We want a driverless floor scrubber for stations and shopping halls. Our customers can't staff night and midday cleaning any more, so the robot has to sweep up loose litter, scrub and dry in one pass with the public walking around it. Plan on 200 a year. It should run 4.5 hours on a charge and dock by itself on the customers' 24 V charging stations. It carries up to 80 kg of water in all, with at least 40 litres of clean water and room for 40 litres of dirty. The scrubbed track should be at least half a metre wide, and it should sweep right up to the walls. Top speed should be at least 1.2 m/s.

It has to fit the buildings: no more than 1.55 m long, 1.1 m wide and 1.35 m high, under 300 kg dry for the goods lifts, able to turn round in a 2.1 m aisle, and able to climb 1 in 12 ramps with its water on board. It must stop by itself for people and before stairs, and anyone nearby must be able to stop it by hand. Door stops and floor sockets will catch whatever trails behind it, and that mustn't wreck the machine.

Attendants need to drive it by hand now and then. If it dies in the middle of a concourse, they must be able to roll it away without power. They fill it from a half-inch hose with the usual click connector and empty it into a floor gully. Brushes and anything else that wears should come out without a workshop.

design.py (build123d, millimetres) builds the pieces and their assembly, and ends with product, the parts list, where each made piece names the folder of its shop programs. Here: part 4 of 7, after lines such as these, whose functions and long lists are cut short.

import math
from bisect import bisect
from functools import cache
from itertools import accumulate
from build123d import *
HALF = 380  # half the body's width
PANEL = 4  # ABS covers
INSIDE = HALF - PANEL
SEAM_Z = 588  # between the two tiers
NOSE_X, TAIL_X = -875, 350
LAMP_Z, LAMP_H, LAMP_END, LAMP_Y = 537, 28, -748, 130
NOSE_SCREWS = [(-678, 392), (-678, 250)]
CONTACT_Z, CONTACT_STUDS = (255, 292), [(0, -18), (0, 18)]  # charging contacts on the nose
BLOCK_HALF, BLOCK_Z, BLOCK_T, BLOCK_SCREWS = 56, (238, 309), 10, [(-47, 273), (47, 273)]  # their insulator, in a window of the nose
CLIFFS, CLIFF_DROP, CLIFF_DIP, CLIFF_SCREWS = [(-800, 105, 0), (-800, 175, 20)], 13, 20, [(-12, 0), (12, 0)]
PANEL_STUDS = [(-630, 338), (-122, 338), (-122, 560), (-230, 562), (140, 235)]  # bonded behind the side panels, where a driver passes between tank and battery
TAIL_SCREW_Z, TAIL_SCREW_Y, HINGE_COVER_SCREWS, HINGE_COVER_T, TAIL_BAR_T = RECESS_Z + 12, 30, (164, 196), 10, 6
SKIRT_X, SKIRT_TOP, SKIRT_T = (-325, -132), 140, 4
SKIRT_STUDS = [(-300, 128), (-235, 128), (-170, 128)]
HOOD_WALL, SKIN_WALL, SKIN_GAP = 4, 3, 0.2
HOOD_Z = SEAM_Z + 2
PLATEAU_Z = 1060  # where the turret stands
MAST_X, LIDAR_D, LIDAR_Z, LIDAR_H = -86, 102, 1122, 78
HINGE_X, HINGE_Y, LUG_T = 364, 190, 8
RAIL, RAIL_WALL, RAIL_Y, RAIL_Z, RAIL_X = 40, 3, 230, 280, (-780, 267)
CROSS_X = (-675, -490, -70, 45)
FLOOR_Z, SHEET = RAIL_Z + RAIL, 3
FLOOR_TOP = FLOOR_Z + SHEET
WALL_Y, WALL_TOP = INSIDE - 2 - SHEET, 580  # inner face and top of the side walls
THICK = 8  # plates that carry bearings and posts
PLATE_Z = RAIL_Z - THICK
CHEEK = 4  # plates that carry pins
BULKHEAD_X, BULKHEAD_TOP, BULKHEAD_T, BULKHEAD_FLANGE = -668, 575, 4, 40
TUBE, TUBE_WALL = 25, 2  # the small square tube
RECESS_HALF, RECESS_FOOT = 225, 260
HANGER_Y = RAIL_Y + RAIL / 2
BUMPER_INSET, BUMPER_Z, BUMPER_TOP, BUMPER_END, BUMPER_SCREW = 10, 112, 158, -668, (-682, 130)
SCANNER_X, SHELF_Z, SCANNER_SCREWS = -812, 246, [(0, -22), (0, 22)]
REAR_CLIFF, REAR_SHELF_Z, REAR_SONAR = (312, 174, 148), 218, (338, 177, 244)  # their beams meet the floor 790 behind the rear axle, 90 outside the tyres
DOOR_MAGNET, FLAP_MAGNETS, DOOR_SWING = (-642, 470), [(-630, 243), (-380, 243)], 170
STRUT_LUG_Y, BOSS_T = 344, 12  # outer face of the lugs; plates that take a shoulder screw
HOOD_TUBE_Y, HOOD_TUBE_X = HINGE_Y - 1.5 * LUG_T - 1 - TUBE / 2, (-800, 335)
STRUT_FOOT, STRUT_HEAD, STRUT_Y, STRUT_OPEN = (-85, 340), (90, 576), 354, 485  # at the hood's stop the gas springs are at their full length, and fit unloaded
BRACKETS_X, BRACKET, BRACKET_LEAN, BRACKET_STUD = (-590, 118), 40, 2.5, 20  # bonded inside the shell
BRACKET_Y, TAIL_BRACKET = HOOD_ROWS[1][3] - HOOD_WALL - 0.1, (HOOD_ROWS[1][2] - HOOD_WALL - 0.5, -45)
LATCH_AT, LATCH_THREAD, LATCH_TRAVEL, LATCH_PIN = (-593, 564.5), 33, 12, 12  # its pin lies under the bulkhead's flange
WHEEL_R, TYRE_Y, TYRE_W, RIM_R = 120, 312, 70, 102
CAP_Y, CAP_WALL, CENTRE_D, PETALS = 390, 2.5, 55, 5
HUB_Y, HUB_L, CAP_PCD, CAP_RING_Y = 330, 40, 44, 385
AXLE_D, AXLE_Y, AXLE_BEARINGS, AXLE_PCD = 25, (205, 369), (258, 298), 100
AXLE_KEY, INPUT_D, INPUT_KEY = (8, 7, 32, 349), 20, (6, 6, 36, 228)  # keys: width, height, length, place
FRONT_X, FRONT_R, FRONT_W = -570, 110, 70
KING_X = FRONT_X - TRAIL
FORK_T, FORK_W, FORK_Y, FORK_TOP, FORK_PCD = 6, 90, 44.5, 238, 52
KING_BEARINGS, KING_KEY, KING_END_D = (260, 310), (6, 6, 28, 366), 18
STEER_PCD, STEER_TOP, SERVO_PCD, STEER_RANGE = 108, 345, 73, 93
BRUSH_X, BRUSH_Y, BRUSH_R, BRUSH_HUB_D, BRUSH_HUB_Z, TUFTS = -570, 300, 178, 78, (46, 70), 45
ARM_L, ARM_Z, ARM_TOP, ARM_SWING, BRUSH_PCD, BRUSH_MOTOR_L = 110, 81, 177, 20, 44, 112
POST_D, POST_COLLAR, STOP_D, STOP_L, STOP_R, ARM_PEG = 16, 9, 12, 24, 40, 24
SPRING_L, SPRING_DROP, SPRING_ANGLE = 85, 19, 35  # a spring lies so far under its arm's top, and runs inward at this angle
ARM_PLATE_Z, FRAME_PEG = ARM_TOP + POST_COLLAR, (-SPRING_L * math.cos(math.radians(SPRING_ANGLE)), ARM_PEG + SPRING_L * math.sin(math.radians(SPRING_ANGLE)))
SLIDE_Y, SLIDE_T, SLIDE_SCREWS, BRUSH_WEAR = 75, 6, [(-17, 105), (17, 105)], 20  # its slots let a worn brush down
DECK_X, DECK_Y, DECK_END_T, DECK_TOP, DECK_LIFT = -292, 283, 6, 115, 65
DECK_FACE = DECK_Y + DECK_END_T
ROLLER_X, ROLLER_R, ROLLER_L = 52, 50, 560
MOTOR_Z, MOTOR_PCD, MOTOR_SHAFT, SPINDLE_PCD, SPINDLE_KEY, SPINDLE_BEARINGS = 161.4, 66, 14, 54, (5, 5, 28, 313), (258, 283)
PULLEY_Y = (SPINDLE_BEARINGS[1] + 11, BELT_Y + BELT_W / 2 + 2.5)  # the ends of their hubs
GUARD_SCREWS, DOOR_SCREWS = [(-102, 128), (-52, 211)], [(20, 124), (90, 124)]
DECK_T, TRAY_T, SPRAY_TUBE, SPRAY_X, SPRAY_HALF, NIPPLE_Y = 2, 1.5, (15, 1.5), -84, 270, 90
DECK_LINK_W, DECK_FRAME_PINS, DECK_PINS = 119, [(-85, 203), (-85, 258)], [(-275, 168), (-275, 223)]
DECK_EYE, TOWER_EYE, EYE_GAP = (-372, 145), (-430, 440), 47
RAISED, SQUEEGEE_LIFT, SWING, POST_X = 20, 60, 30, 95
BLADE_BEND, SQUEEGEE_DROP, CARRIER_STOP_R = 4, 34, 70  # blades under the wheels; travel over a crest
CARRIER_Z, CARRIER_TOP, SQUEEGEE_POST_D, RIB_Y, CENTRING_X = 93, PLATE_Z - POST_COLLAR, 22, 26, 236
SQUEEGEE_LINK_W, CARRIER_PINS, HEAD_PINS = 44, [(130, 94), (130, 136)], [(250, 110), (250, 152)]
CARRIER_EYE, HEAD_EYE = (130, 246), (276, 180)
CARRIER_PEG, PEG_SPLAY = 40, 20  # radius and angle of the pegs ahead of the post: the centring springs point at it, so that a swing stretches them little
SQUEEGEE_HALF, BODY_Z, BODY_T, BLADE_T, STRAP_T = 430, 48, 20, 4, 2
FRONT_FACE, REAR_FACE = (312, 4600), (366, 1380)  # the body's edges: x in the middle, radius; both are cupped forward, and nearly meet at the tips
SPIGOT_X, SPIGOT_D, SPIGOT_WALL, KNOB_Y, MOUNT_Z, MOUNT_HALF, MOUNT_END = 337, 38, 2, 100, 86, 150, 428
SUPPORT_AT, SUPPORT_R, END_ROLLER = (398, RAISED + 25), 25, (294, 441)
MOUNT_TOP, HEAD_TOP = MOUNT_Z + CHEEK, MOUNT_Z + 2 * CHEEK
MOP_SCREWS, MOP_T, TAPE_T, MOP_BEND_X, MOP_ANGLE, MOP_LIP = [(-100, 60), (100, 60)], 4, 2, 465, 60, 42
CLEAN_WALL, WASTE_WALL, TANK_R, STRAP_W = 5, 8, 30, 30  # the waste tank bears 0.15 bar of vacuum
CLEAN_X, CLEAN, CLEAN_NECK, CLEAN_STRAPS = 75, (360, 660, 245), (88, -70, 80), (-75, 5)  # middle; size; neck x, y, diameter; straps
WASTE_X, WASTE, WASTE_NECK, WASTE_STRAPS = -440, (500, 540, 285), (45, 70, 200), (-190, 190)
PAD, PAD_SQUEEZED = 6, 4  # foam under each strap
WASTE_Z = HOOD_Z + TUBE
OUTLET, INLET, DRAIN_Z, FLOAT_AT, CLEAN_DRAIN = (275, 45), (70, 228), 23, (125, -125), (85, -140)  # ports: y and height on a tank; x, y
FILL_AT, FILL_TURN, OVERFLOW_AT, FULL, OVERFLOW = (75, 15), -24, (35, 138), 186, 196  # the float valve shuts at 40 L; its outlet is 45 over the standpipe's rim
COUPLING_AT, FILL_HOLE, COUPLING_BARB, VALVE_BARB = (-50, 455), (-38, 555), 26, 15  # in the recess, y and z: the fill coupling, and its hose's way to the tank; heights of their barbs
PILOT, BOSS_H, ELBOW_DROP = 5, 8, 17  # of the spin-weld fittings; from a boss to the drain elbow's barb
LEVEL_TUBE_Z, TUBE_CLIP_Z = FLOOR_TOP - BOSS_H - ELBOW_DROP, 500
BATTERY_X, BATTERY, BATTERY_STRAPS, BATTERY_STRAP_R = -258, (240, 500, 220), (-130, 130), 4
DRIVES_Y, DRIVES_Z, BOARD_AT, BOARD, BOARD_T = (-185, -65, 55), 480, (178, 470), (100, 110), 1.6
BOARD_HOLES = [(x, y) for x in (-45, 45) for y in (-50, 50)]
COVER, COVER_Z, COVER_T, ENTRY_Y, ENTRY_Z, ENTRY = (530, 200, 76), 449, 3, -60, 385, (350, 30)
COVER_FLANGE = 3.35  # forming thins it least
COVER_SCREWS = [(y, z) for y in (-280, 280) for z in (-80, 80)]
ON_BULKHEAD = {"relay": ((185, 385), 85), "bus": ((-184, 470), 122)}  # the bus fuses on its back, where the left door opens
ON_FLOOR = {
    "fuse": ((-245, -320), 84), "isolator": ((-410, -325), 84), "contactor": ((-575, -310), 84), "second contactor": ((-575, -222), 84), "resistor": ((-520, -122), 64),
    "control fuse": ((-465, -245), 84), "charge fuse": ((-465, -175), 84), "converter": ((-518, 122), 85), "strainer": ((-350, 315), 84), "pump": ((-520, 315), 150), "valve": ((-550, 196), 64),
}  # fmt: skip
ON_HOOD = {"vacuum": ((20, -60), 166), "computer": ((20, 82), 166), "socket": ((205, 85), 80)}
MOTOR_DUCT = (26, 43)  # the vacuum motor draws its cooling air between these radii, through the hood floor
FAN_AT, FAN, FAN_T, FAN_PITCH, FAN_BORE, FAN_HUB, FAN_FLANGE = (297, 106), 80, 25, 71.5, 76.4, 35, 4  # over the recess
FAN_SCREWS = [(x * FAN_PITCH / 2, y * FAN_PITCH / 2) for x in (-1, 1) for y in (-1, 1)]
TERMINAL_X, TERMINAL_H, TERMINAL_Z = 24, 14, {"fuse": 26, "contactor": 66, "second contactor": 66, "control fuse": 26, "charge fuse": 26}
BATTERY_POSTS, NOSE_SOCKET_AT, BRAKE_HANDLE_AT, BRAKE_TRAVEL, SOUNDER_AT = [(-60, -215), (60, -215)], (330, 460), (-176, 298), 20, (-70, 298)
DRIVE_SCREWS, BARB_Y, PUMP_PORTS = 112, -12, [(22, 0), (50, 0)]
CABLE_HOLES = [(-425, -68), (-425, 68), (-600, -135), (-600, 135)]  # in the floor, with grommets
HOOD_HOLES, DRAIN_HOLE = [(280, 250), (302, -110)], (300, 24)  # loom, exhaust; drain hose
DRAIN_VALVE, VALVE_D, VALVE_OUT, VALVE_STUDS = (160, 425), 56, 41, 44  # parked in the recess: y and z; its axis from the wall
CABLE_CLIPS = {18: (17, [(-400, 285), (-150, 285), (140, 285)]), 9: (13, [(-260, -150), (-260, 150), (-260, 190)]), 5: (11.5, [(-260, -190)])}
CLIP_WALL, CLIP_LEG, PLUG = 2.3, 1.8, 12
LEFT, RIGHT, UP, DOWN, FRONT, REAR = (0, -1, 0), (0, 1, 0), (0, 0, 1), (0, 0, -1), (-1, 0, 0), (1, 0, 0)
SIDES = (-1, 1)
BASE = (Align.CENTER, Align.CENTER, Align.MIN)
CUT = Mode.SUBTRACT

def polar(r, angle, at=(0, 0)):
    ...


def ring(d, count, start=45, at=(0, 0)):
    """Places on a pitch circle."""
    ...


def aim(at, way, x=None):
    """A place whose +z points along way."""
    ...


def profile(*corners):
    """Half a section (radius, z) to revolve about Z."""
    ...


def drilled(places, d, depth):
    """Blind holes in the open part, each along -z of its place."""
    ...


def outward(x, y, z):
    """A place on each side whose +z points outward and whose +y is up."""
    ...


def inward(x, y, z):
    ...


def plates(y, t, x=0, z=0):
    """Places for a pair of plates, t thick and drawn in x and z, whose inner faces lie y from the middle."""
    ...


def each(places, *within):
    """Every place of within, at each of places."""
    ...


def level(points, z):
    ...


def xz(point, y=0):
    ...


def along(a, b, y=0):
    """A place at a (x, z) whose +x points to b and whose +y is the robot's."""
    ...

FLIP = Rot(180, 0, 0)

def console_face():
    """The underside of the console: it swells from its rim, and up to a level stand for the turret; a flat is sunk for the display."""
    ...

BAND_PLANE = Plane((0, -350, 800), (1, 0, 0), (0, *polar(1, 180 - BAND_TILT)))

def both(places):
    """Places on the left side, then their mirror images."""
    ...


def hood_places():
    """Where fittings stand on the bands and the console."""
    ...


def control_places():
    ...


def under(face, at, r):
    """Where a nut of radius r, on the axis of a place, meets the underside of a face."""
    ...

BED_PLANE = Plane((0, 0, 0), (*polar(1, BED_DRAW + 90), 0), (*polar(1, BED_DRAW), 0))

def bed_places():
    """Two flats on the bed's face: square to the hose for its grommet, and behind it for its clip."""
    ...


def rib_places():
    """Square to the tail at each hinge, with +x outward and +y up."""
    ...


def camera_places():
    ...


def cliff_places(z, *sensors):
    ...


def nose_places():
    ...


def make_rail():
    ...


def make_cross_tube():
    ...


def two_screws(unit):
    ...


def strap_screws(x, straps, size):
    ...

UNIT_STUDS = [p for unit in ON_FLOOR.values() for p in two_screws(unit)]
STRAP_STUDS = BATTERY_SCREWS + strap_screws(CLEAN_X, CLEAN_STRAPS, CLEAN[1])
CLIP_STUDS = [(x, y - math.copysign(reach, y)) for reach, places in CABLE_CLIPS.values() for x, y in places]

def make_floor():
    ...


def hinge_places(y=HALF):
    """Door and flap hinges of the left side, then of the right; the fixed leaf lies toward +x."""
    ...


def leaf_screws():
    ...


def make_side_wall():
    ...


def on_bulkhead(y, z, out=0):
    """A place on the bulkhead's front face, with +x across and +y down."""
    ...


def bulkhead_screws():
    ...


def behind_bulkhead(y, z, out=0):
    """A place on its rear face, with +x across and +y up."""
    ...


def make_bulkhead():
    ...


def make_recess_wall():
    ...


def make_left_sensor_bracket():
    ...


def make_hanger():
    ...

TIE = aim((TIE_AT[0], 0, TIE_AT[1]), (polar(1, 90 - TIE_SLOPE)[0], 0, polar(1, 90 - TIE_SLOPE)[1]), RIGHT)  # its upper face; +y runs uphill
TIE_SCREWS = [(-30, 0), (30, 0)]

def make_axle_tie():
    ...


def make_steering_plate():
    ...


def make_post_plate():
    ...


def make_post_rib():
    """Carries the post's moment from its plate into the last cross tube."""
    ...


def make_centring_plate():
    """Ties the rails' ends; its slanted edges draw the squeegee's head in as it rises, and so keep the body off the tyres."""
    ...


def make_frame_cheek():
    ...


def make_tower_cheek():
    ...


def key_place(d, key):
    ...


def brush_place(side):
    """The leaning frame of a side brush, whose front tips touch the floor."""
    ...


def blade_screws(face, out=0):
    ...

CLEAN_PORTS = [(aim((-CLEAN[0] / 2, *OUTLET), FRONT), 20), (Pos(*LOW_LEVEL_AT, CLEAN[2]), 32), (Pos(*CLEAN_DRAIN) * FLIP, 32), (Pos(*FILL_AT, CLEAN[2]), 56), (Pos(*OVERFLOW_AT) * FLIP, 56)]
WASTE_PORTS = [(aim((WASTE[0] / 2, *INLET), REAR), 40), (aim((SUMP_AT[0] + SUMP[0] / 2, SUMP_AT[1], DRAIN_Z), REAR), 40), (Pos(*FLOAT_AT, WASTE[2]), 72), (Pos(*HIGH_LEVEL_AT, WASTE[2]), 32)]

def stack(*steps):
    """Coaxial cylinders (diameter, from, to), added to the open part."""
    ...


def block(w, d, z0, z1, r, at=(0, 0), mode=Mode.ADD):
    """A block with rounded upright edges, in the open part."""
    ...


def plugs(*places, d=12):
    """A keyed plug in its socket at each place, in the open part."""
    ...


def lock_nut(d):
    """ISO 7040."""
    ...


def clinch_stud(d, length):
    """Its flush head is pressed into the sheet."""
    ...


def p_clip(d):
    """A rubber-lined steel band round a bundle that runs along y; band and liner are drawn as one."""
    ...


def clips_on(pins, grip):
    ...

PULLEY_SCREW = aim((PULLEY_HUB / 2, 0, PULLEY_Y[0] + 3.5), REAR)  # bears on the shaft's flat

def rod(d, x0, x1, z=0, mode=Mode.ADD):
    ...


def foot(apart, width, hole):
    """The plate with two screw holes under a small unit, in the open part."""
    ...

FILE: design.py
def make_pump():
    apart = ON_FLOOR["pump"][1]
    with BuildPart() as pump:
        foot(apart, 60, 5.5)
        block(56, 60, 0, 72, 12, (36, 0))
        rod(58, -64, 8, 33)
        with Locations(*level(PUMP_PORTS, 72)):
            Cylinder(5, 22, align=BASE)
        drilled(level(PUMP_PORTS, 94), 6, 48)
        rod(4, PUMP_PORTS[0][0], PUMP_PORTS[1][0], 50, CUT)
    return pump.part


VACUUM_PLUG = aim((*polar(47, 30), 60), (*polar(1, 30), 0))


def make_vacuum_motor():
    """Its own fan draws cooling air in at the motor's end, which stands on a grille, and throws it out under the fan case."""
    inner, outer = MOTOR_DUCT
    with BuildPart() as motor:
        foot(ON_HOOD["vacuum"][1], 60, 5.5)
        stack((96, 0, 92), (144, 92, 170), (38, 170, 196))
        revolve(profile((inner, 0), (outer, 0), (outer, 88), (inner, 88)), Axis.Z, mode=CUT)
        with PolarLocations(outer, 6), Locations((0, 0, 78)):
            Box(16, 26, 16, mode=CUT)
        plugs(VACUUM_PLUG)
        with Locations(aim((0, 0, 112), LEFT)):  # exhaust
            Cylinder(SPIGOT_D / 2, 110, align=BASE)
            Cylinder(SPIGOT_D / 2 - SPIGOT_WALL, 110, align=BASE, mode=CUT)
        drilled([Pos(0, 0, 196)], 32, 74)
    return motor.part


def make_drain_valve():
    """On the end of the drain hose; it is pulled from its clip and led to a gully."""
    with BuildPart() as valve:
        stack((SPIGOT_D, -60, 45), (VALVE_D, -25, 25))
        block(14, 26, 12, 24, 4, (0, VALVE_D / 2 + 4))
        block(64, 8, 12, 24, 3, (0, VALVE_D / 2 + 16))
        Hole(SPIGOT_D / 2 - 3)
    return valve.part


def make_valve_clip():
    with BuildPart() as clip:
        foot(VALVE_STUDS, 20, 5.5)
        block(20, 20, 0, VALVE_OUT - VALVE_D / 2, 2)
        rod(VALVE_D + 8, -10, 10, VALVE_OUT)
        rod(VALVE_D, -10, 10, VALVE_OUT, CUT)
        block(30, VALVE_D - 10, VALVE_OUT, VALVE_OUT + VALVE_D, 1, mode=CUT)
    return clip.part


def make_cable_entry():
    with BuildPart() as entry:
        with BuildSketch():
            SlotOverall(ENTRY[0] + 10, ENTRY[1] + 10)
        extrude(amount=2)
        with BuildSketch():
            SlotOverall(*ENTRY)
        extrude(amount=-BULKHEAD_T - 2)
        with BuildSketch():
            SlotOverall(ENTRY[0] - 5, ENTRY[1] - 5)
        extrude(amount=9, both=True, mode=CUT)
    return entry.part


# ---------------------------------------------------------------- where the copies stand: the left side's come first
def both_sides(facing, points, y):
    return [facing(x, y, z)[k] for k in (0, 1) for x, z in points]


def pins(points, grip):
    return [aim((x, -grip / 2, z), LEFT, UP) for x, z in points]


def link_bushes(links, a, b, width):
    return each(links, *(at for x in (0, math.dist(a, b)) for at in outward(x, width / 2, 0)))

def layout():
    wheels = outward(0, 0, WHEEL_R)
    king, front_axle = Pos(KING_X, 0), aim((FRONT_X, 0, FRONT_R), LEFT, REAR)
    brushes = [brush_place(side) for side in SIDES]
    posts, squeegee_post = each(brushes, Pos(ARM_L, 0)), Pos(POST_X, 0)
    brush_plates = [posts[0] * Pos(0, 0, ARM_PLATE_Z), posts[1] * Pos(0, 0, ARM_PLATE_Z + THICK) * FLIP]
    slides = [at * plate for at, plate in zip(posts, plates(SLIDE_Y, SLIDE_T)[::-1])]
    slide_screws = [at * aim((x, -side * SLIDE_Y, z), (0, side, 0)) for at, side in zip(posts, SIDES) for x, z in SLIDE_SCREWS]
    stop_pins = [at * Pos(*polar(STOP_R, 180 + side * ARM_SWING / 2), ARM_PLATE_Z + THICK - STOP_L) for at, side in zip(posts, SIDES)] + [squeegee_post * Pos(-CARRIER_STOP_R, 0, RAIL_Z - STOP_L)]
    springs = [at * Pos(FRAME_PEG[0], -side * FRAME_PEG[1], ARM_TOP - SPRING_DROP) * Rot(0, 0, side * SPRING_ANGLE) for at, side in zip(posts, SIDES)]
    springs += [squeegee_post * Rot(0, 0, -side * PEG_SPLAY) * Pos(-CARRIER_PEG - SPRING_L, 0, CARRIER_TOP - SPRING_DROP) for side in SIDES]
    deck, deck_ends = Pos(DECK_X, 0), outward(DECK_X, 0, 0)
    spray_z, nipple = DECK_TOP - DECK_T - SPRAY_TUBE[0] / 2, deck * Pos(SPRAY_X, NIPPLE_Y, DECK_TOP - DECK_T)
    spindles, motors = each(deck_ends, Pos(-ROLLER_X, ROLLER_R)), each(deck_ends, Pos(-ROLLER_X, MOTOR_Z))
    idlers = each(deck_ends[::-1], Pos(ROLLER_X, ROLLER_R))
    deck_links = [along(a, b) for a, b in zip(DECK_PINS, DECK_FRAME_PINS)]
    squeegee_links = [along(a, b) for a, b in zip(CARRIER_PINS, HEAD_PINS)]
    eyes = [TOWER_EYE, DECK_EYE, CARRIER_EYE, HEAD_EYE]
    pitch_washers = outward(HEAD_PINS[1][0], EYE_GAP / 2 + CHEEK, HEAD_PINS[1][1])
    small_wheels = outward(SUPPORT_AT[0], MOUNT_HALF + 0.5, SUPPORT_AT[1]) + [Pos(END_ROLLER[0], side * END_ROLLER[1], BODY_Z + BODY_T + 0.5) for side in SIDES]
    board = on_bulkhead(*BOARD_AT, 10)
    on_recess = lambda y, z, out=0: aim((RAIL_X[1] + SHEET + out, y, z), REAR, UP)
    valve_clip, tube_clip = on_recess(*DRAIN_VALVE), on_recess(CLEAN_DRAIN[1], TUBE_CLIP_Z) * Rot(0, 0, 90)
    drain_valve = valve_clip * aim((0, 0, VALVE_OUT), REAR, DOWN)
    clean_tank, waste_tank = Pos(CLEAN_X, 0, FLOOR_TOP), Pos(WASTE_X, 0, WASTE_Z)
    drain_clips = [waste_tank * WASTE_PORTS[1][0] * Pos(0, 0, 26), drain_valve * Pos(0, 0, -50) * Rot(0, 0, 90) * FLIP]
    bosses, wide_bosses = [clean_tank * at for at, _ in CLEAN_PORTS[1:3]] + [waste_tank * WASTE_PORTS[3][0]], [clean_tank * at for at, _ in CLEAN_PORTS[3:]]
    low_level, clean_drain, high_level, fill, overflow = each(bosses + wide_bosses, Pos(0, 0, BOSS_H))
    fill_valve, coupling = fill * Rot(0, 0, FILL_TURN), on_recess(*COUPLING_AT)
    float_cage = waste_tank * WASTE_PORTS[2][0] * Pos(0, 0, 2)
    struts = [along(STRUT_FOOT, STRUT_HEAD, side * STRUT_Y) for side in SIDES]
    brackets = [Pos(x, side * BRACKET_Y, HOOD_Z) * Rot(0, 0, 90 * side) for side in SIDES for x in BRACKETS_X] + [Pos(*TAIL_BRACKET, HOOD_Z)]
    hood_pins = [aim((HINGE_X, side * (HINGE_Y + LUG_T / 2), SEAM_Z), (0, side, 0), FRONT) for side in SIDES]
    contacts = [aim((NOSE_X, 0, z), FRONT, UP) for z in CONTACT_Z]
    contact_studs = each(contacts, *(Pos(*p, -BLOCK_T) * FLIP for p in CONTACT_STUDS))
    lugs = [contact_studs[0] * Pos(0, 0, 4.6), contact_studs[3] * Pos(0, 0, 4.6) * Rot(0, 0, 180)]
    cliff = cliff_places(FLOOR_Z, *CLIFFS) + cliff_places(REAR_SHELF_Z, REAR_CLIFF)
    rear_sonars = [aim((REAR_SONAR[0], side * REAR_SONAR[1], REAR_SONAR[2]), REAR, RIGHT) for side in SIDES]
    nose_sockets = [on_bulkhead(side * NOSE_SOCKET_AT[0], NOSE_SOCKET_AT[1]) for side in SIDES]
    on_hood, covers = hood_places(), HOOD_WALL + SKIN_GAP + SKIN_WALL
    latch = aim((LATCH_AT[0], -HOOD_TUBE_Y, LATCH_AT[1]), REAR, RIGHT)
    clips = lambda d: [aim((x, y, FLOOR_Z), DOWN, (0, -math.copysign(1, y), 0)) for x, y in CABLE_CLIPS[d][1]]
    on_floor = {name: Pos(*at, FLOOR_TOP) for name, (at, _) in ON_FLOOR.items()}
    barb = lambda unit, x, z: on_floor[unit] * aim((x, BARB_Y, z), (x, 0, 0), UP)
    pump_barbs = [on_floor["pump"] * aim((*port, 89), UP, RIGHT) for port in PUMP_PORTS[::-1]]
    barbs = [clean_tank * CLEAN_PORTS[0][0] * Pos(0, 0, 28), barb("strainer", 44, 26), barb("strainer", -44, 26), *pump_barbs, barb("valve", -39, 24), barb("valve", 39, 24)]
    barbs += [fill_valve * aim((38, 0, VALVE_BARB), REAR, UP), coupling * aim((28, 0, COUPLING_BARB), REAR, RIGHT)]
    vacuum, fan, (bed_entry, bed_clip) = Pos(*ON_HOOD["vacuum"][0], HOOD_Z), Pos(*FAN_AT, HOOD_Z), bed_places()
    hand_wheel = on_hood["wheel"][0] * Pos(0, 0, 7)
    return {
        # frame
        "Rail": [aim((RAIL_X[0], side * RAIL_Y, RAIL_Z + RAIL / 2), REAR, RIGHT) for side in SIDES],
        "Cross tube": [aim((x, RAIL / 2 - RAIL_Y, RAIL_Z + RAIL / 2), RIGHT, REAR) for x in CROSS_X],
        "Floor": [Pos(0, 0, FLOOR_Z)],
        "Unit stud": level(UNIT_STUDS, FLOOR_Z),
        "Strap stud": level(STRAP_STUDS, FLOOR_Z),
        "Clip stud": each(level(CLIP_STUDS, FLOOR_TOP), FLIP),
        "Loom clip": clips(18),
        "Motor cable clip": clips(9),
        "Actuator cable clip": clips(5),
        "Clip nut": each(level(CLIP_STUDS, FLOOR_Z - CLIP_LEG), FLIP),
        "Hanger": plates(HANGER_Y, THICK),
        "Axle tie": [TIE],
        "Steering plate": [Pos(KING_X, 0, PLATE_Z)],
        "Post plate": [Pos(POST_X, 0, PLATE_Z)],
        "Post rib": plates(RIB_Y, CHEEK),
        "Centring plate": [aim((CENTRING_X, 0, 0), REAR, RIGHT)],
        "Frame cheek": plates(DECK_LINK_W / 2 + 1.5, CHEEK),
        "Tower cheek": plates(EYE_GAP / 2, CHEEK),
        "Side wall": plates(WALL_Y, SHEET),
        "Bulkhead": [Pos()],
        "Recess wall": [Pos()],
        "Left sensor bracket": [Pos()],
        "Right sensor bracket": [Pos()],
        "Frame lug": plates(HINGE_Y - LUG_T / 2, LUG_T),
        "Hinge post": [Pos(RAIL_X[1] + SHEET + TUBE / 2, side * (HINGE_Y + (LUG_T + TUBE) / 2), RECESS_FOOT + 2) for side in SIDES],
        "Tail bar": [aim((TAIL_X - PANEL - TAIL_BAR_T, 0, 0), REAR, RIGHT)],
        "Hood stop": plates(HINGE_Y - 1.5 * LUG_T, LUG_T),
        "Strut foot": plates(STRUT_LUG_Y - BOSS_T, BOSS_T, *STRUT_FOOT),
        "Battery stop": plates(BATTERY[1] / 2 + 1, CHEEK),
        "Bumper hanger": plates(RAIL_Y - RAIL / 2 - CHEEK, CHEEK),
        "Scanner shelf": [Pos(0, 0, SHELF_Z)],
        "Contact plate": [aim((NOSE_X + BLOCK_T, 0, 0), REAR, RIGHT)],
        "Bumper plate": [Pos(0, 0, BUMPER_TOP - SHEET)],
        "Scanner screen": [Pos()],
        "Bumper bar": [Pos()],
        "Bumper edge": [Pos()],
        "Bumper screw": outward(BUMPER_SCREW[0] + 4, HALF - BUMPER_INSET + 5, BUMPER_SCREW[1]),
        "Bumper nut": inward(BUMPER_SCREW[0] + 4, HALF - BUMPER_INSET - SHEET, BUMPER_SCREW[1]),
        "Earthing flap": [TIE],
        "Flap strap": [TIE * Pos(0, 0, SKIRT_T)],
        "Flap strap screw": each([TIE], *level(TIE_SCREWS, SKIRT_T + STRAP_T)),
        "Floor grommet": level(CABLE_HOLES, FLOOR_Z),
        # rear wheels
        "Axle housing": wheels,
        "Axle": wheels,
        "Axle bearing inner ring": each(wheels, *(Pos(0, 0, z) for z in AXLE_BEARINGS)),
        "Axle bearing outer ring": each(wheels, *(Pos(0, 0, z) for z in AXLE_BEARINGS)),
        "Axle circlip": each(wheels, Pos(0, 0, AXLE_BEARINGS[0] - 2)),
        "Axle seal": each(wheels, Pos(0, 0, HUB_Y - 12)),
        "Seal sleeve": each(wheels, Pos(0, 0, AXLE_BEARINGS[1] + 15)),
        "Input key": each(wheels, key_place(INPUT_D, INPUT_KEY)),
        "Wheel key": each(wheels, key_place(AXLE_D, AXLE_KEY)),
        "Traction motor": wheels,
        "Traction output": wheels,
        "Traction screw": each(wheels, *level(ring(AXLE_PCD, 4), HANGER_Y + THICK + 12)),
        "Rim": wheels,
        "Tyre": wheels,
        "Wheel washer": each(wheels, Pos(0, 0, HUB_Y + HUB_L)),
        "Wheel screw, thread lock": each(wheels, Pos(0, 0, HUB_Y + HUB_L + 3)),
        "Hub cap": wheels,
        "Hub cap screw": each(wheels, *level(ring(CAP_PCD, 3, 60), HUB_Y + HUB_L + CAP_WALL)),
        "Centre cap": wheels,
        "Centre cap ring": each(wheels, Pos(0, 0, CAP_RING_Y)),
        # steering
        "Steering housing": [king],
        "Steering housing screw": each([king], *(at * FLIP for at in level(ring(STEER_PCD, 4), PLATE_Z - 10))),
        "Taper cup": [king * Pos(0, 0, KING_BEARINGS[0] + 16.25) * FLIP, king * Pos(0, 0, KING_BEARINGS[1])],
        "Taper cone": [king * Pos(0, 0, KING_BEARINGS[0] + 16.25) * FLIP, king * Pos(0, 0, KING_BEARINGS[1])],
        "Kingpin seal": [king * Pos(0, 0, KING_BEARINGS[0] - 1) * FLIP],
        "Kingpin": [king],
        "Kingpin nut": [king * Pos(0, 0, KING_BEARINGS[1] + 16.25)],
        "Kingpin key": [king * key_place(KING_END_D, KING_KEY)],
        "Steering servo": [king],
        "Steering output": [king],
        "Servo screw": each([king], *level(ring(SERVO_PCD, 4, 0), STEER_TOP + 8)),
        "Fork top": [king * Pos(0, 0, FORK_TOP - THICK)],
        "Fork leg": plates(FORK_Y, FORK_T, KING_X),
        "Fork screw, thread lock": each([king], *(at * FLIP for at in level(ring(FORK_PCD, 4), FORK_TOP - THICK))),
        "Front wheel": [front_axle],
        "Front bearing inner ring": each([front_axle], Pos(0, 0, FRONT_W / 2 - 14), FLIP * Pos(0, 0, FRONT_W / 2 - 14)),
        "Front bearing outer ring": each([front_axle], Pos(0, 0, FRONT_W / 2 - 14), FLIP * Pos(0, 0, FRONT_W / 2 - 14)),
        "Front inner spacer": [front_axle],
        "Front spacer": each([front_axle], Pos(0, 0, FRONT_W / 2), FLIP * Pos(0, 0, FRONT_W / 2)),
        "Axle bolt": [front_axle * Pos(0, 0, FORK_Y + FORK_T)],
        "Axle washer": [front_axle * FLIP * Pos(0, 0, FORK_Y + FORK_T)],
        "Axle nut": [front_axle * FLIP * Pos(0, 0, FORK_Y + FORK_T + 3)],
        # side brushes, and the springs and stops that the squeegee shares
        "Brush plate": brush_plates,
        "Brush slide": slides,
        "Slide washer": slide_screws,
        "Slide screw": each(slide_screws, Pos(0, 0, 1.6)),
        "Post": posts,
        "Post nut": each(posts, Pos(0, 0, ARM_PLATE_Z + THICK)),
        "Post bush": each(posts, Pos(0, 0, ARM_TOP), Pos(0, 0, ARM_Z) * FLIP),
        "Post clip": each(posts, Pos(0, 0, ARM_Z - 1.2) * FLIP),
        "Stop pin": stop_pins,
        "Frame peg": springs,
        "Arm peg": each(springs, Pos(SPRING_L, 0)),
        "Spring": springs,
        "Brush arm": posts[:2],
        "Brush motor": [at * Rot(0, 0, 90 * side) for at, side in zip(brushes, SIDES)],
        "Brush shaft": brushes,
        "Brush motor screw": each(brushes, *(at * FLIP for at in level(ring(BRUSH_PCD, 4), ARM_Z))),
        "Brush hub": brushes,
        "Bristles": brushes,
        "Brush washer": each(brushes, Pos(0, 0, BRUSH_HUB_Z[0]) * FLIP),
        "Brush screw, thread lock": each(brushes, Pos(0, 0, BRUSH_HUB_Z[0] - 1.5) * FLIP),
        # scrub deck
        "Deck housing": [deck],
        "Deck end": each(deck_ends, Pos(0, 0, DECK_Y)),
        "Spray bar": [deck * aim((SPRAY_X, SPRAY_HALF, spray_z), LEFT, REAR)],
        "Spray cap": outward(DECK_X + SPRAY_X, SPRAY_HALF, spray_z),
        "Nipple": [nipple],
        "Deck cheek": plates(DECK_LINK_W / 2 + 1.5, CHEEK),
        "Deck lug": plates(EYE_GAP / 2, CHEEK),
        "Brush lug": plates(BRUSH_Y - SLIDE_Y - SLIDE_T - THICK, THICK),
        "Spindle housing": spindles,
        "Spindle housing screw": each(spindles, *level(ring(SPINDLE_PCD, 3, 90), DECK_FACE + 5)),
        "Spindle": spindles,
        "Spindle bearing inner ring": each(spindles, *(Pos(0, 0, z) for z in SPINDLE_BEARINGS)),
        "Spindle bearing outer ring": each(spindles, *(Pos(0, 0, z) for z in SPINDLE_BEARINGS)),
        "Spindle seal": each(spindles, Pos(0, 0, SPINDLE_BEARINGS[0] - 8)),
        "Spindle spacer": each(spindles, Pos(0, 0, SPINDLE_BEARINGS[0] + 11)),
        "Spindle key": each(spindles, key_place(15, SPINDLE_KEY)),
        "Roller pulley": spindles,
        "Pulley washer": each(spindles, Pos(0, 0, PULLEY_Y[1])),
        "Pulley screw, thread lock": each(spindles, Pos(0, 0, PULLEY_Y[1] + 1.6)),
        "Roller motor": motors,
        "Roller motor shaft": motors,
        "Roller motor screw": each(motors, *level(ring(MOTOR_PCD, 4), DECK_FACE)),
        "Motor pulley": motors,
        "Pulley set screw": each(motors, PULLEY_SCREW),
        "Belt": spindles,
        "Belt guard": each(deck_ends, Pos(0, 0, DECK_FACE)),
        "Guard screw": each(deck_ends, *level(GUARD_SCREWS, DECK_FACE + 3)),
        "Roller": spindles,
        "Idler door": each(deck_ends[::-1], Pos(0, 0, DECK_FACE)),
        "Idler stub": idlers,
        "Idler screw, thread lock": each(idlers, Pos(0, 0, DECK_FACE + SHEET)),
        "Idler bearing inner ring": each(idlers, Pos(0, 0, ROLLER_L / 2 - 11)),
        "Idler bearing outer ring": each(idlers, Pos(0, 0, ROLLER_L / 2 - 11)),
        "Idler seal": each(idlers, Pos(0, 0, DECK_FACE - 1) * FLIP),
        "Idler hub": idlers,
        "Thumb screw": each(deck_ends[::-1], *level(DOOR_SCREWS, DECK_FACE + SHEET)),
        "Tray": [deck],
        "Tray end": each([deck], *plates(DECK_Y + 0.5, TRAY_T)),
        "Deck link": deck_links,
        "Deck bush": link_bushes(deck_links, DECK_PINS[0], DECK_FRAME_PINS[0], DECK_LINK_W),
        "Deck pin": pins(DECK_FRAME_PINS + DECK_PINS, 130),
        "Deck pin clip": clips_on(pins(DECK_FRAME_PINS + DECK_PINS, 130), 130),
        "Deck actuator": [along(TOWER_EYE, DECK_EYE)],
        "Deck rod": [along(TOWER_EYE, DECK_EYE)],
        "Lift pin": pins(eyes, 55),
        "Lift pin clip": clips_on(pins(eyes, 55), 55),
        "Eye spacer": [at for x, z in eyes for at in outward(x, 8.25, z)],
        # squeegee
        "Carrier cheek": plates(EYE_GAP / 2, CHEEK),
        "Carrier top": [squeegee_post * Pos(0, 0, CARRIER_TOP - CHEEK)],
        "Carrier foot": [squeegee_post * Pos(0, 0, CARRIER_Z)],
        "Squeegee post": [squeegee_post],
        "Squeegee post nut": [squeegee_post * Pos(0, 0, RAIL_Z)],
        "Carrier bush": each([squeegee_post], Pos(0, 0, CARRIER_TOP), Pos(0, 0, CARRIER_Z) * FLIP),
        "Carrier clip": [squeegee_post * Pos(0, 0, CARRIER_Z - 1.2) * FLIP],
        "Squeegee link": squeegee_links,
        "Squeegee bush": link_bushes(squeegee_links, CARRIER_PINS[0], HEAD_PINS[0], SQUEEGEE_LINK_W),
        "Squeegee pin": pins(CARRIER_PINS + HEAD_PINS[:1], 55),
        "Squeegee pin clip": clips_on(pins(CARRIER_PINS + HEAD_PINS[:1], 55), 55),
        "Pitch sleeve": [aim(xz(HEAD_PINS[1], EYE_GAP / 2), LEFT)],
        "Pitch washer": pitch_washers,
        "Pitch screw": [pitch_washers[0] * Pos(0, 0, 1.6)],
        "Pitch nut": [pitch_washers[1] * Pos(0, 0, 1.6)],
        "Squeegee actuator": [along(CARRIER_EYE, HEAD_EYE)],
        "Squeegee rod": [along(CARRIER_EYE, HEAD_EYE)],
        "Mount plate": [Pos()],
        "Head plate": [Pos(0, 0, MOUNT_TOP)],
        "Head cheek": plates(EYE_GAP / 2, CHEEK),
        "Wheel cheek": plates(MOUNT_HALF - BOSS_T, BOSS_T),
        "Squeegee body": [Pos()],
        "Spigot": [Pos(SPIGOT_X, 0, BODY_Z)],
        "Front blade": [Pos()],
        "Rear blade": [Pos()],
        "Front strap": [Pos()],
        "Rear strap": [Pos()],
        "Blade screw": blade_screws(FRONT_FACE, BLADE_T + STRAP_T) + blade_screws(REAR_FACE, BLADE_T + STRAP_T + 0.02),
        "Knob spacer": [Pos(SPIGOT_X, side * KNOB_Y, BODY_Z + BODY_T) for side in SIDES],
        "Star knob": [Pos(SPIGOT_X, side * KNOB_Y, HEAD_TOP) for side in SIDES],
        "Cuff": [Pos(SPIGOT_X, 0, MOUNT_Z + 12), vacuum * aim((0, -78, 112), LEFT, UP)],
        "Small wheel": small_wheels,
        "Small wheel screw": each(small_wheels, Pos(0, 0, 19.5)),
        "Mop holder": [Pos()],
        "Mop tape": [Pos(MOUNT_END + 15, 0, RAISED + MOP_T)],
        "Mop": [Pos()],
        "Mop screw": [aim((MOUNT_END + STRAP_T, y, z), REAR) for y, z in MOP_SCREWS],
        "Mop nut": [aim((MOUNT_END - CHEEK, y, z), FRONT) for y, z in MOP_SCREWS],
        # lower covers
        "Nose": [Pos()],
        "Left panel": [Pos()],
        "Right panel": [Pos()],
        "Door": plates(INSIDE, PANEL),
        "Flap": plates(INSIDE, PANEL),
        "Rivet nut": both_sides(outward, NOSE_SCREWS, WALL_Y + SHEET),
        "Nose washer": both_sides(outward, NOSE_SCREWS, INSIDE - 1),
        "Nose screw": both_sides(outward, NOSE_SCREWS, HALF),
        "Panel stud": both_sides(outward, PANEL_STUDS, INSIDE - 2),
        "Panel nut": both_sides(inward, PANEL_STUDS, WALL_Y),
        "Tail screw": [aim((TAIL_X, side * TAIL_SCREW_Y, TAIL_SCREW_Z), REAR) for side in SIDES],
        "Hinge cover": [aim((TAIL_X + HINGE_COVER_T, 0, 0), FRONT, LEFT), aim((TAIL_X, 0, 0), REAR, RIGHT)],
        "Hinge cover screw": [aim((TAIL_X + HINGE_COVER_T, side * y, TAIL_SCREW_Z), REAR) for side in SIDES for y in HINGE_COVER_SCREWS],
        "Fixed leaf": hinge_places(),
        "Moving leaf": hinge_places(),
        "Hinge screw": both_sides(outward, leaf_screws(), INSIDE),
        "Door magnet": both_sides(outward, [DOOR_MAGNET], INSIDE - 2),
        "Flap magnet": both_sides(outward, FLAP_MAGNETS, INSIDE - 2),
        "Skirt stud": both_sides(outward, SKIRT_STUDS, INSIDE - 2),
        "Skirt": plates(INSIDE - 2 - SKIRT_T, SKIRT_T),
        "Skirt strap": plates(INSIDE - 2 - SKIRT_T - STRAP_T, STRAP_T),
        "Skirt nut": both_sides(inward, SKIRT_STUDS, INSIDE - 2 - SKIRT_T - STRAP_T),
        "Front lamp": [Pos(0, 0, LAMP_Z), Pos(0, 0, LAMP_Z) * FLIP],
        "Nose sonar": nose_places()["sonar"],
        "Nose sonar nut": [at * Pos(0, 0, -PANEL - 0.2) * FLIP for at in nose_places()["sonar"]],
        "Contact block": [aim((NOSE_X, 0, 0), REAR, RIGHT)],
        "Block screw": [aim((NOSE_X, y, z), FRONT) for y, z in BLOCK_SCREWS],
        "Charging contact": contacts,
        "Contact washer": contact_studs,
        "Contact thin nut": each(contact_studs, Pos(0, 0, 1.6)),
        "Contact lug": lugs,
        "Contact nut": each(contact_studs, Pos(0, 0, 6.6)),
        # electrics and water in the lower tier
        "Scanner": [Pos(SCANNER_X, 0)],
        "Scanner screw": each([Pos(SCANNER_X, 0)], *level(SCANNER_SCREWS, SHELF_Z + CHEEK)),
        "Cliff sensor": cliff,
        "Cliff sensor screw": each(cliff, *level(CLIFF_SCREWS, SHEET)),
        "Rear sonar": rear_sonars,
        "Rear sonar nut": each(rear_sonars, Pos(0, 0, -SHEET) * FLIP),
        "Sounder": [on_recess(*SOUNDER_AT)],
        "Sounder nut": [on_recess(*SOUNDER_AT, -SHEET) * FLIP],
        "Traction drive": [on_bulkhead(DRIVES_Y[0], DRIVES_Z) * Rot(0, 0, 90)],
        "Roller drive": [on_bulkhead(DRIVES_Y[1], DRIVES_Z) * Rot(0, 0, 90)],
        "Auxiliary drive": [on_bulkhead(DRIVES_Y[2], DRIVES_Z) * Rot(0, 0, 90)],
        "Converter": [on_floor["converter"]],
        "Safety relay": [on_bulkhead(*ON_BULKHEAD["relay"][0])],
        "Drive screw": [on_bulkhead(y, z, 4) for y, z in bulkhead_screws()],
        "Bus fuses": [behind_bulkhead(*ON_BULKHEAD["bus"][0])],
        "Bus fuse screw": [behind_bulkhead(y, z, 4) for y, z in two_screws(ON_BULKHEAD["bus"])],
        "Standoff": each([board], *level(BOARD_HOLES, -10)),
        "Controller board": [board],
        "Board screw": each([board], *level(BOARD_HOLES, BOARD_T)),
        "Cable entry": [on_bulkhead(ENTRY_Y, ENTRY_Z)],
        "Electrics cover": [on_bulkhead(0, COVER_Z)],
        "Cover screw": [on_bulkhead(y, COVER_Z + z, COVER_FLANGE) for y, z in COVER_SCREWS],
        "Nose socket": nose_sockets,
        "Nose socket nut": each(nose_sockets, Pos(0, 0, -BULKHEAD_T) * FLIP),
        "Nose plug": each(nose_sockets, Pos(0, 0, 4)),
        "Isolator": [on_floor["isolator"]],
        "Main fuse": [on_floor["fuse"]],
        "Control fuse": [on_floor["control fuse"]],
        "Charge fuse": [on_floor["charge fuse"]],
        "Contactor": [on_floor["contactor"], on_floor["second contactor"]],
        "Precharge resistor": [on_floor["resistor"]],
        "Terminal boot": [on_floor[name] * Pos(side * TERMINAL_X, 0, z) for name, z in TERMINAL_Z.items() for side in SIDES],
        "Strainer": [on_floor["strainer"]],
        "Pump": [on_floor["pump"]],
        "Solenoid valve": [on_floor["valve"]],
        "Unit nut": level(UNIT_STUDS, FLOOR_TOP + 4),
        "Drain valve": [drain_valve],
        "Valve clip": [valve_clip],
        "Drain valve stud": each([valve_clip], *(Pos(side * VALVE_STUDS / 2, 0, -SHEET) for side in SIDES)),
        "Drain valve nut": each([valve_clip], *(Pos(side * VALVE_STUDS / 2, 0, 4) for side in SIDES)),
        "Tube clip": [tube_clip],
        "Tube clip stud": [tube_clip * Pos(CABLE_CLIPS[18][0], 0, -SHEET)],
        "Tube clip nut": [tube_clip * Pos(CABLE_CLIPS[18][0], 0, CLIP_LEG)],
        "Tube grommet": [on_recess(CLEAN_DRAIN[1], LEVEL_TUBE_Z, -SHEET)],
        "Brake handle body": [on_recess(*BRAKE_HANDLE_AT)],
        "Brake handle": [on_recess(*BRAKE_HANDLE_AT)],
        "Brake handle nut": [on_recess(*BRAKE_HANDLE_AT, -SHEET) * FLIP],
        "Hose clip": barbs,
        "Deck hose clip": [nipple * Pos(0, 0, 27)],
        "Drain hose clip": drain_clips,
        "Drain cuff": drain_clips,
        "Level hose clip": [clean_drain * aim((34, 0, ELBOW_DROP), REAR, RIGHT)],
        "Battery mat": [Pos(BATTERY_X, 0, FLOOR_TOP)],
        "Battery": [Pos(BATTERY_X, 0, FLOOR_TOP + SKIRT_T)],
        "Battery boot": [Pos(BATTERY_X + x, y, FLOOR_TOP + SKIRT_T + BATTERY[2]) * Rot(0, 0, -90) for x, y in BATTERY_POSTS],
        "Battery strap": [Pos(BATTERY_X, y, FLOOR_TOP) * Rot(0, 0, 90) for y in BATTERY_STRAPS],
        "Battery pad": [Pos(BATTERY_X, y, FLOOR_TOP + SKIRT_T + BATTERY[2] + PAD_SQUEEZED - PAD) * Rot(0, 0, 90) for y in BATTERY_STRAPS],
        "Clean tank": [clean_tank],
        "Outlet fitting": [clean_tank * CLEAN_PORTS[0][0]],
        "Tank boss": bosses,
        "Wide tank boss": wide_bosses,
        "Fill valve": [fill_valve],
        "Overflow pipe": [overflow],
        "Fill coupling": [coupling],
        "Fill coupling nut": [coupling * Pos(0, 0, -SHEET) * FLIP],
        "Fill grommet": [on_recess(*FILL_HOLE, -SHEET)],
        "Drain elbow": [clean_drain],
        "Low level switch": [low_level],
        "High level switch": [high_level],
        "Filler cap": [clean_tank * Pos(*CLEAN_NECK[:2], CLEAN[2] + 30)],
        "Clean strap": [Pos(CLEAN_X + x, 0, FLOOR_TOP) for x in CLEAN_STRAPS],
        "Clean pad": [clean_tank * Pos(x, 0, CLEAN[2] + PAD_SQUEEZED - PAD) for x in CLEAN_STRAPS],
        "Strap nut": level(STRAP_STUDS, FLOOR_TOP + STRAP_T),
        "Hood buffer": [Pos(BULKHEAD_X + 24, side * HOOD_TUBE_Y, BULKHEAD_TOP) for side in SIDES],
        # hood
        "Hood floor": [Pos(0, 0, SEAM_Z)],
        "Hood tube": [aim((HOOD_TUBE_X[0], side * HOOD_TUBE_Y, HOOD_Z + TUBE / 2), REAR, RIGHT) for side in SIDES],
        "Hood cross tube": [aim((x, TUBE / 2 - HOOD_TUBE_Y, HOOD_Z + TUBE / 2), RIGHT, REAR) for x in (-695, MAST_X)],
        "Outrigger": outward(STRUT_HEAD[0], HOOD_TUBE_Y + TUBE / 2, HOOD_Z + TUBE / 2),
        "Tank stop": [Pos(WASTE_X + end * (WASTE[0] / 2 + 1 + TUBE / 2), side * HOOD_TUBE_Y, WASTE_Z) for side in SIDES for end in SIDES],
        "Strut lug": each(plates(STRUT_LUG_Y - BOSS_T, BOSS_T, *STRUT_HEAD), Rot(0, 0, 180)),
        "Hood lug": plates(HOOD_TUBE_Y + TUBE / 2, LUG_T),
        "Hood tab": each(on_hood["feet"], Pos(0, 0, -covers - 0.05)),
        "Mast": [Pos(MAST_X, 0, WASTE_Z)],
        "Mast plate": [Pos(MAST_X, 0, LIDAR_Z - CHEEK)],
        "Latch plate": [latch],
        "Latch body": [latch],
        "Latch pin": [latch],
        "Latch nut": [latch * Pos(0, 0, -THICK) * FLIP],
        "Hood pin": hood_pins,
        "Hood pin clip": clips_on(hood_pins, 17),
        "Strut tube": struts[1:],
        "Strut rod": struts[1:],
        "Locking strut tube": struts[:1],
        "Locking strut rod": struts[:1],
        "Locking sleeve": struts[:1],
        "Strut spacer": [at for x, z in (STRUT_FOOT, STRUT_HEAD) for at in outward(x, STRUT_LUG_Y, z)],
        "Strut screw": [at for x, z in (STRUT_FOOT, STRUT_HEAD) for at in outward(x, STRUT_LUG_Y + 16, z)],
        "Hood grommet": level(HOOD_HOLES, SEAM_Z),
        "Drain grommet": [Pos(*DRAIN_HOLE, SEAM_Z)],
        "Waste tank": [waste_tank],
        "Inlet fitting": [waste_tank * WASTE_PORTS[0][0]],
        "Drain fitting": [waste_tank * WASTE_PORTS[1][0]],
        "Float grommet": [waste_tank * WASTE_PORTS[2][0] * Pos(0, 0, -WASTE_WALL)],
        "Float cage": [float_cage],
        "Float ball": [float_cage * Pos(0, 0, -90)],
        "Float filter": [float_cage],
        "Basket": [waste_tank * Pos(*WASTE_NECK[:2], WASTE[2] + 30)],
        "Tank lid": [waste_tank * Pos(*WASTE_NECK[:2], WASTE[2] + 30)],
        "Waste strap": [Pos(WASTE_X + x, 0, HOOD_Z) for x in WASTE_STRAPS],
        "Waste pad": [waste_tank * Pos(x, 0, WASTE[2] + PAD_SQUEEZED - PAD) for x in WASTE_STRAPS],
        "Waste strap screw": level(strap_screws(WASTE_X, WASTE_STRAPS, WASTE[1]), HOOD_Z + STRAP_T),
        "Vacuum motor": [vacuum],
        "Computer": [Pos(*ON_HOOD["computer"][0], HOOD_Z)],
        "Fan frame": [fan],
        "Fan rotor": [fan],
        "Fan screw": each([fan], *(at * FLIP for at in level(FAN_SCREWS, SEAM_Z - HOOD_Z))),
        "Fan nut": each([fan], *level(FAN_SCREWS, FAN_FLANGE)),
        "Shell socket": [Pos(*ON_HOOD["socket"][0], HOOD_Z)],
        "Shell plug": [Pos(*ON_HOOD["socket"][0], HOOD_Z)],
        "Hood unit screw": level([p for unit in ON_HOOD.values() for p in two_screws(unit)], HOOD_Z + 4),
        "Hood floor nut": each(level(strap_screws(WASTE_X, WASTE_STRAPS, WASTE[1]) + [p for unit in ON_HOOD.values() for p in two_screws(unit)], SEAM_Z), FLIP),
        "Lidar base": [Pos(MAST_X, 0, LIDAR_Z)],
        "Lidar window": [Pos(MAST_X, 0, LIDAR_Z)],
        "Lidar cap": [Pos(MAST_X, 0, LIDAR_Z)],
        "Lidar screw": [Pos(MAST_X, 0) * at * FLIP for at in level(ring(72, 2, 90), LIDAR_Z - CHEEK)],
        "Hood": [Pos()],
        "Hose bed": [Location(BED_PLANE)],
        "Bed grommet": [bed_entry * Pos(0, 0, -SKIN_WALL)],
        "Bed clip": [bed_clip],
        "Bed clip screw": [bed_clip * Pos(0, 0, 3)],
        "Bed clip nut": [bed_clip * Pos(0, 0, -SKIN_WALL - 0.05) * FLIP],
        "Hinge rib": rib_places(),
        "Left band": [Location(BAND_PLANE)],
        "Right band": both([Location(BAND_PLANE)])[1:],
        "Console": [Pos()],
        "Lid": [Pos()],
        "Lid magnet": each(on_hood["lid"], Pos(0, 0, -0.24) * FLIP),
        "Lid keeper": each(on_hood["lid"], Pos(0, 0, -HOOD_WALL - SKIN_GAP - 0.2) * FLIP),
        "Turret": [Pos(MAST_X, 0, PLATEAU_Z + 0.1)],
        "Hood screw": on_hood["feet"],
        "Shell bracket": brackets,
        "Shell stud": each(brackets, Pos(-BRACKET_STUD, 0, STRAP_T) * FLIP),
        "Shell nut": each(brackets, Pos(-BRACKET_STUD, 0, SEAM_Z - HOOD_Z) * FLIP),
        "Band screw": on_hood["band"] + on_hood["console"],
        "Band nut": each(on_hood["band"] + on_hood["console"], Pos(0, 0, -covers - 0.1) * FLIP),
        "Left handle": [Pos()],
        "Right handle": [Pos()],
        "Handle washer": each(on_hood["handle"], Pos(0, 0, -covers - 0.3) * FLIP),
        "Handle screw": each(on_hood["handle"], Pos(0, 0, -covers - 1.9) * FLIP),
        "Band sonar": on_hood["sonar"],
        "Band sonar nut": each(on_hood["sonar"], Pos(0, 0, -covers - 0.08) * FLIP),
        "Side camera": each(camera_places(), Pos(0, 0, 0.1)),
        "Camera pod": on_hood["camera"],
        "Tail lamp": [Pos()],
        "Stop button": on_hood["stop"],
        "Start button": on_hood["start"],
        "Key switch": on_hood["key"],
        "Drive lever": on_hood["lever"],
        "Display": on_hood["display"],
        "Wheel encoder": on_hood["wheel"],
        "Wheel encoder shaft": on_hood["wheel"],
        "Control nut": [under(console_face(), at, 14) for at in control_places()],
        "Hand wheel": [hand_wheel],
        "Hand wheel screw": [hand_wheel * aim((0, -15, 7.5), LEFT)],
        "Wheel knob": [hand_wheel * Pos(0, 38, 15)],
        "Suction hose": [Pos()],
    }


# ---------------------------------------------------------------- words for the product's lists
STEEL, STAINLESS, ALUMINIUM = "mild steel S235", "stainless steel 304", "aluminium 6061-T6"
WHITE, WHITE_PAINT, BLACK, RUBBER = "#eef2f1 plastic", "#eef2f1 paint", "black paint", "black rubber"
STAINLESS_LOOK, GROUND, BLACK_ANODISED = "stainless steel", "ground steel", "black anodised aluminium"
TRACTION = "brushless planetary gear motor 24 V 400 W 3000 rpm, 28:1, with encoder and 4 N m spring brake with release lever and switch"
SERVO = "servo gear motor 24 V 100 W 3000 rpm, 100:1, with a power-on tooth clutch ahead of its last 4:1 stage, and an absolute encoder on its output"
BRUSH_MOTOR = "sealed gear motor 24 V 60 W 3000 rpm, 25:1, with encoder"
ROLLER_MOTOR = "brushless motor 24 V 400 W 1500 rpm, 14 mm shaft, with Hall encoder"

DECK_LIFTER = "self-locking linear actuator 24 V, 1000 N, 12 mm/s, stroke 80, with potentiometer and end switches"
SQUEEGEE_LIFTER = "self-locking linear actuator 24 V, 500 N, 12 mm/s, stroke 50, with potentiometer and end switches"
LIDAR = "16-line lidar 12 V 10 W, Ethernet"
GAS_SPRING = "gas spring with eyes 8/18, stroke 200, length 485, 400 N"
SHELL_CONNECTOR = "keyed modular connector with USB and signal inserts, surface housing and latching hood"
BRAKE_HANDLE = "twist-lock pull handle M16 x 1.5 for two Bowden cables, travel 20"
LOCKING_SPRING = GAS_SPRING + ", with locking tube"
SHUT_OFF = "push-in ball float shut-off 38 mm, with mesh screen and washable foam filter"
HOOD_FAN = "axial fan 80 x 80 x 25, 12 V, 64 m3/h"
WET_BEARING = "sealed stainless ball bearing S6202-2RS, 15 x 35 x 11"
COARSE = {3: 0.5, 4: 0.7, 5: 0.8, 6: 1, 8: 1.25, 16: 2}


def made(folder, material, finish, **more):
    return {"folder": folder, "material": material, "finish": finish, **more}


def bought(name, material, finish, grams, **more):
    return {"bought": name, "material": material, "finish": finish, "grams": grams, **more}


def tapped(d, points, z0, z1, pitch=None, male=False):
    return [{"male": male, "d": d, "pitch": pitch or COARSE[d], "from": [*p, z0], "to": [*p, z1]} for p in points]


def studs(d, points, z0, z1, pitch=None):
    return tapped(d, points, z0, z1, pitch, True)


def placed(piece, places):
    return [at * piece for at in places]


def every(*names):
    """All copies of these pieces; a name with its number is one copy."""
    return [copy for name in names for copy in ([f"{name}-{k + 1}" for k in range(len(AT[name]))] if name in AT else [name])]


def share(k, parts, *names):
    """The copies in the k-th of so many equal parts of each piece's list."""
    return [copy for name in names for size in [len(AT[name]) // parts] for copy in every(name)[k * size : (k + 1) * size]]


def join(how, a, b):
    """Each copy of the more numerous piece to its copy of the other."""
    a, b = (every(n) if isinstance(n, str) else n for n in (a, b))
    most = max(len(a), len(b))
    return [[a[k * len(a) // most], b[k * len(b) // most], how] for k in range(most)]


def put(way, travel, *names):
    return [{"put": every(*names), "from": list(way), "travel": travel}]


def driven(travel, *names, sense=1, axis="z_dir"):
    """A step for each direction in which these copies go in along their own axes."""
    ways = {}
    for copy in every(*names):
        piece, _, k = copy.rpartition("-")
        ways.setdefault(tuple(round(sense * v, 4) + 0 for v in getattr(Plane(AT[piece][int(k) - 1]), axis)), []).append(copy)
    return [step for way, copies in ways.items() for step in put(way, travel, *copies)]


def sideways(travel, *names, sense=1):
    """Each copy comes from its own side of the robot."""
    side = lambda copy: math.copysign(1, AT[copy.rpartition("-")[0]][int(copy.rpartition("-")[2]) - 1].position.Y)
    return [step for s in SIDES if (copies := [c for c in every(*names) if side(c) == s]) for step in put((0, sense * s, 0), travel, *copies)]


def moved(path, *names):
    return [{"put": every(*names), "path": [list(move) for move in path]}]


def clipped(*names):
    return driven(22, *names, sense=-1, axis="x_dir")


def first(*names):
    return [{"put": every(*names)}]


def group(name, way, travel, *steps):
    """Built aside, then put in as one."""
    return [{"group": name, "steps": sum(steps, [])}, {"put": ["@" + name], **({"path": way} if travel is None else {"from": list(way), "travel": travel})}]


def hinge(name, on, at, axis, span=None, **more):
    """A joint that is named after the body that it moves."""
    return {"name": name, "type": "hinge", "on": on, "moves": name, "at": list(at), "axis": list(axis), **({"range": span} if span else {}), **more}


def stroke(top, end, pivot, swung, lift):
    """How far an actuator from top to end runs out when the links from pivot to swung rise by lift."""
    reach = math.copysign(math.sqrt(math.dist(pivot, swung) ** 2 - (swung[1] + lift - pivot[1]) ** 2), swung[0] - pivot[0])
    return round(math.dist(top, (end[0] + pivot[0] + reach - swung[0], end[1] + lift)) - math.dist(top, end), 1)


def slide(name, on, moves, at, axis, span, **more):
    return {"name": name, "type": "slide", "on": on, "moves": moves, "at": list(at), "axis": list(axis), "range": span, **more}


def lifter(name, on, top, end, span):
    """An actuator that hangs on a pin, and its rod."""
    way = (Vector(xz(end)) - Vector(xz(top))).normalized()
    return [hinge(f"{name} actuator", on, xz(top), RIGHT), slide(f"{name} lift", f"{name} actuator", f"{name} rod", xz(top), way, span)]


def pinned(a, b, point, y=0):
    return {"between": [a, b], "at": xz(point, y), "axis": list(RIGHT)}


def drive(joint, fixed, moving, rated, peak, speed, brake=False):
    return {"joint": joint, "by": [fixed, moving], "rated": rated, "peak": peak, "speed": speed, "brake": brake}


def cable(d, *way, finish=RUBBER):
    """A cable or hose through points; a body's name holds for the points after it."""
    body, points = "frame", []
    for item in way:
        if isinstance(item, str):
            body = item
        else:
            points.append((body, Vector(tuple(item))))
    legs = [(b - a).normalized() for (_, a), (_, b) in zip(points, points[1:])]
    return {"d": d, "finish": finish, "through": [[body, list(p), list((a + b).normalized())] for (body, p), a, b in zip(points, legs[:1] + legs, legs + legs[-1:])]}


def laid(d, *corners, on="frame", finish=RUBBER):
    """A lead or hose that runs straight from corner to corner, and is bent round each at three diameters."""
    corners = [Vector(tuple(corner)) for corner in corners]
    ways = [(b - a).normalized() for a, b in zip(corners, corners[1:])]
    through = [(corners[0], ways[0])]
    for corner, a, b in zip(corners[1:], ways, ways[1:]):
        half = math.radians(a.get_angle(b) / 2)
        back, rise = 3 * d * math.tan(half), 3 * d * (1 / math.cos(half) - 1)
        through += [(corner - a * back, a), (corner + (b - a).normalized() * rise, (a + b).normalized()), (corner + b * back, b)]
    return {"d": d, "finish": finish, "through": [[on, list(p), list(way)] for p, way in [*through, (corners[-1], ways[-1])]]}


def point(copy, x=0, y=0, z=0):
    """A point of a copy, from its own coordinates."""
    piece, _, k = copy.rpartition("-")
    return tuple((AT[piece][int(k) - 1] * Pos(x, y, z)).position)


if __name__ == "__main__":
    AT = layout()
    assembly = Compound(
        children=[
            *placed(make_rail(), AT["Rail"]),  # Rail
            *placed(make_cross_tube(), AT["Cross tube"]),  # Cross tube
            *placed(make_floor(), AT["Floor"]),  # Floor
            *placed(clinch_stud(5, 15), AT["Unit stud"]),  # Unit stud
            *placed(clinch_stud(6, 15), AT["Strap stud"]),  # Strap stud
            *placed(clinch_stud(5, 12), AT["Clip stud"]),  # Clip stud
            *placed(p_clip(18), AT["Loom clip"]),  # Loom clip
            *placed(p_clip(9), AT["Motor cable clip"]),  # Motor cable clip
            *placed(p_clip(5), AT["Actuator cable clip"]),  # Actuator cable clip
            *placed(lock_nut(5), AT["Clip nut"]),  # Clip nut
            *placed(make_hanger(), AT["Hanger"]),  # Hanger
            *placed(make_axle_tie(), AT["Axle tie"]),  # Axle tie
            *placed(make_steering_plate(), AT["Steering plate"]),  # Steering plate
            *placed(make_post_plate(), AT["Post plate"]),  # Post plate
            *placed(make_post_rib(), AT["Post rib"]),  # Post rib
            *placed(make_centring_plate(), AT["Centring plate"]),  # Centring plate
            *placed(make_frame_cheek(), AT["Frame cheek"]),  # Frame cheek
            *placed(make_tower_cheek(), AT["Tower cheek"]),  # Tower cheek
            *placed(make_side_wall(), AT["Side wall"]),  # Side wall
            *placed(make_bulkhead(), AT["Bulkhead"]),  # Bulkhead
            *placed(make_recess_wall(), AT["Recess wall"]),  # Recess wall
            *placed(make_left_sensor_bracket(), AT["Left sensor bracket"]),  # Left sensor bracket
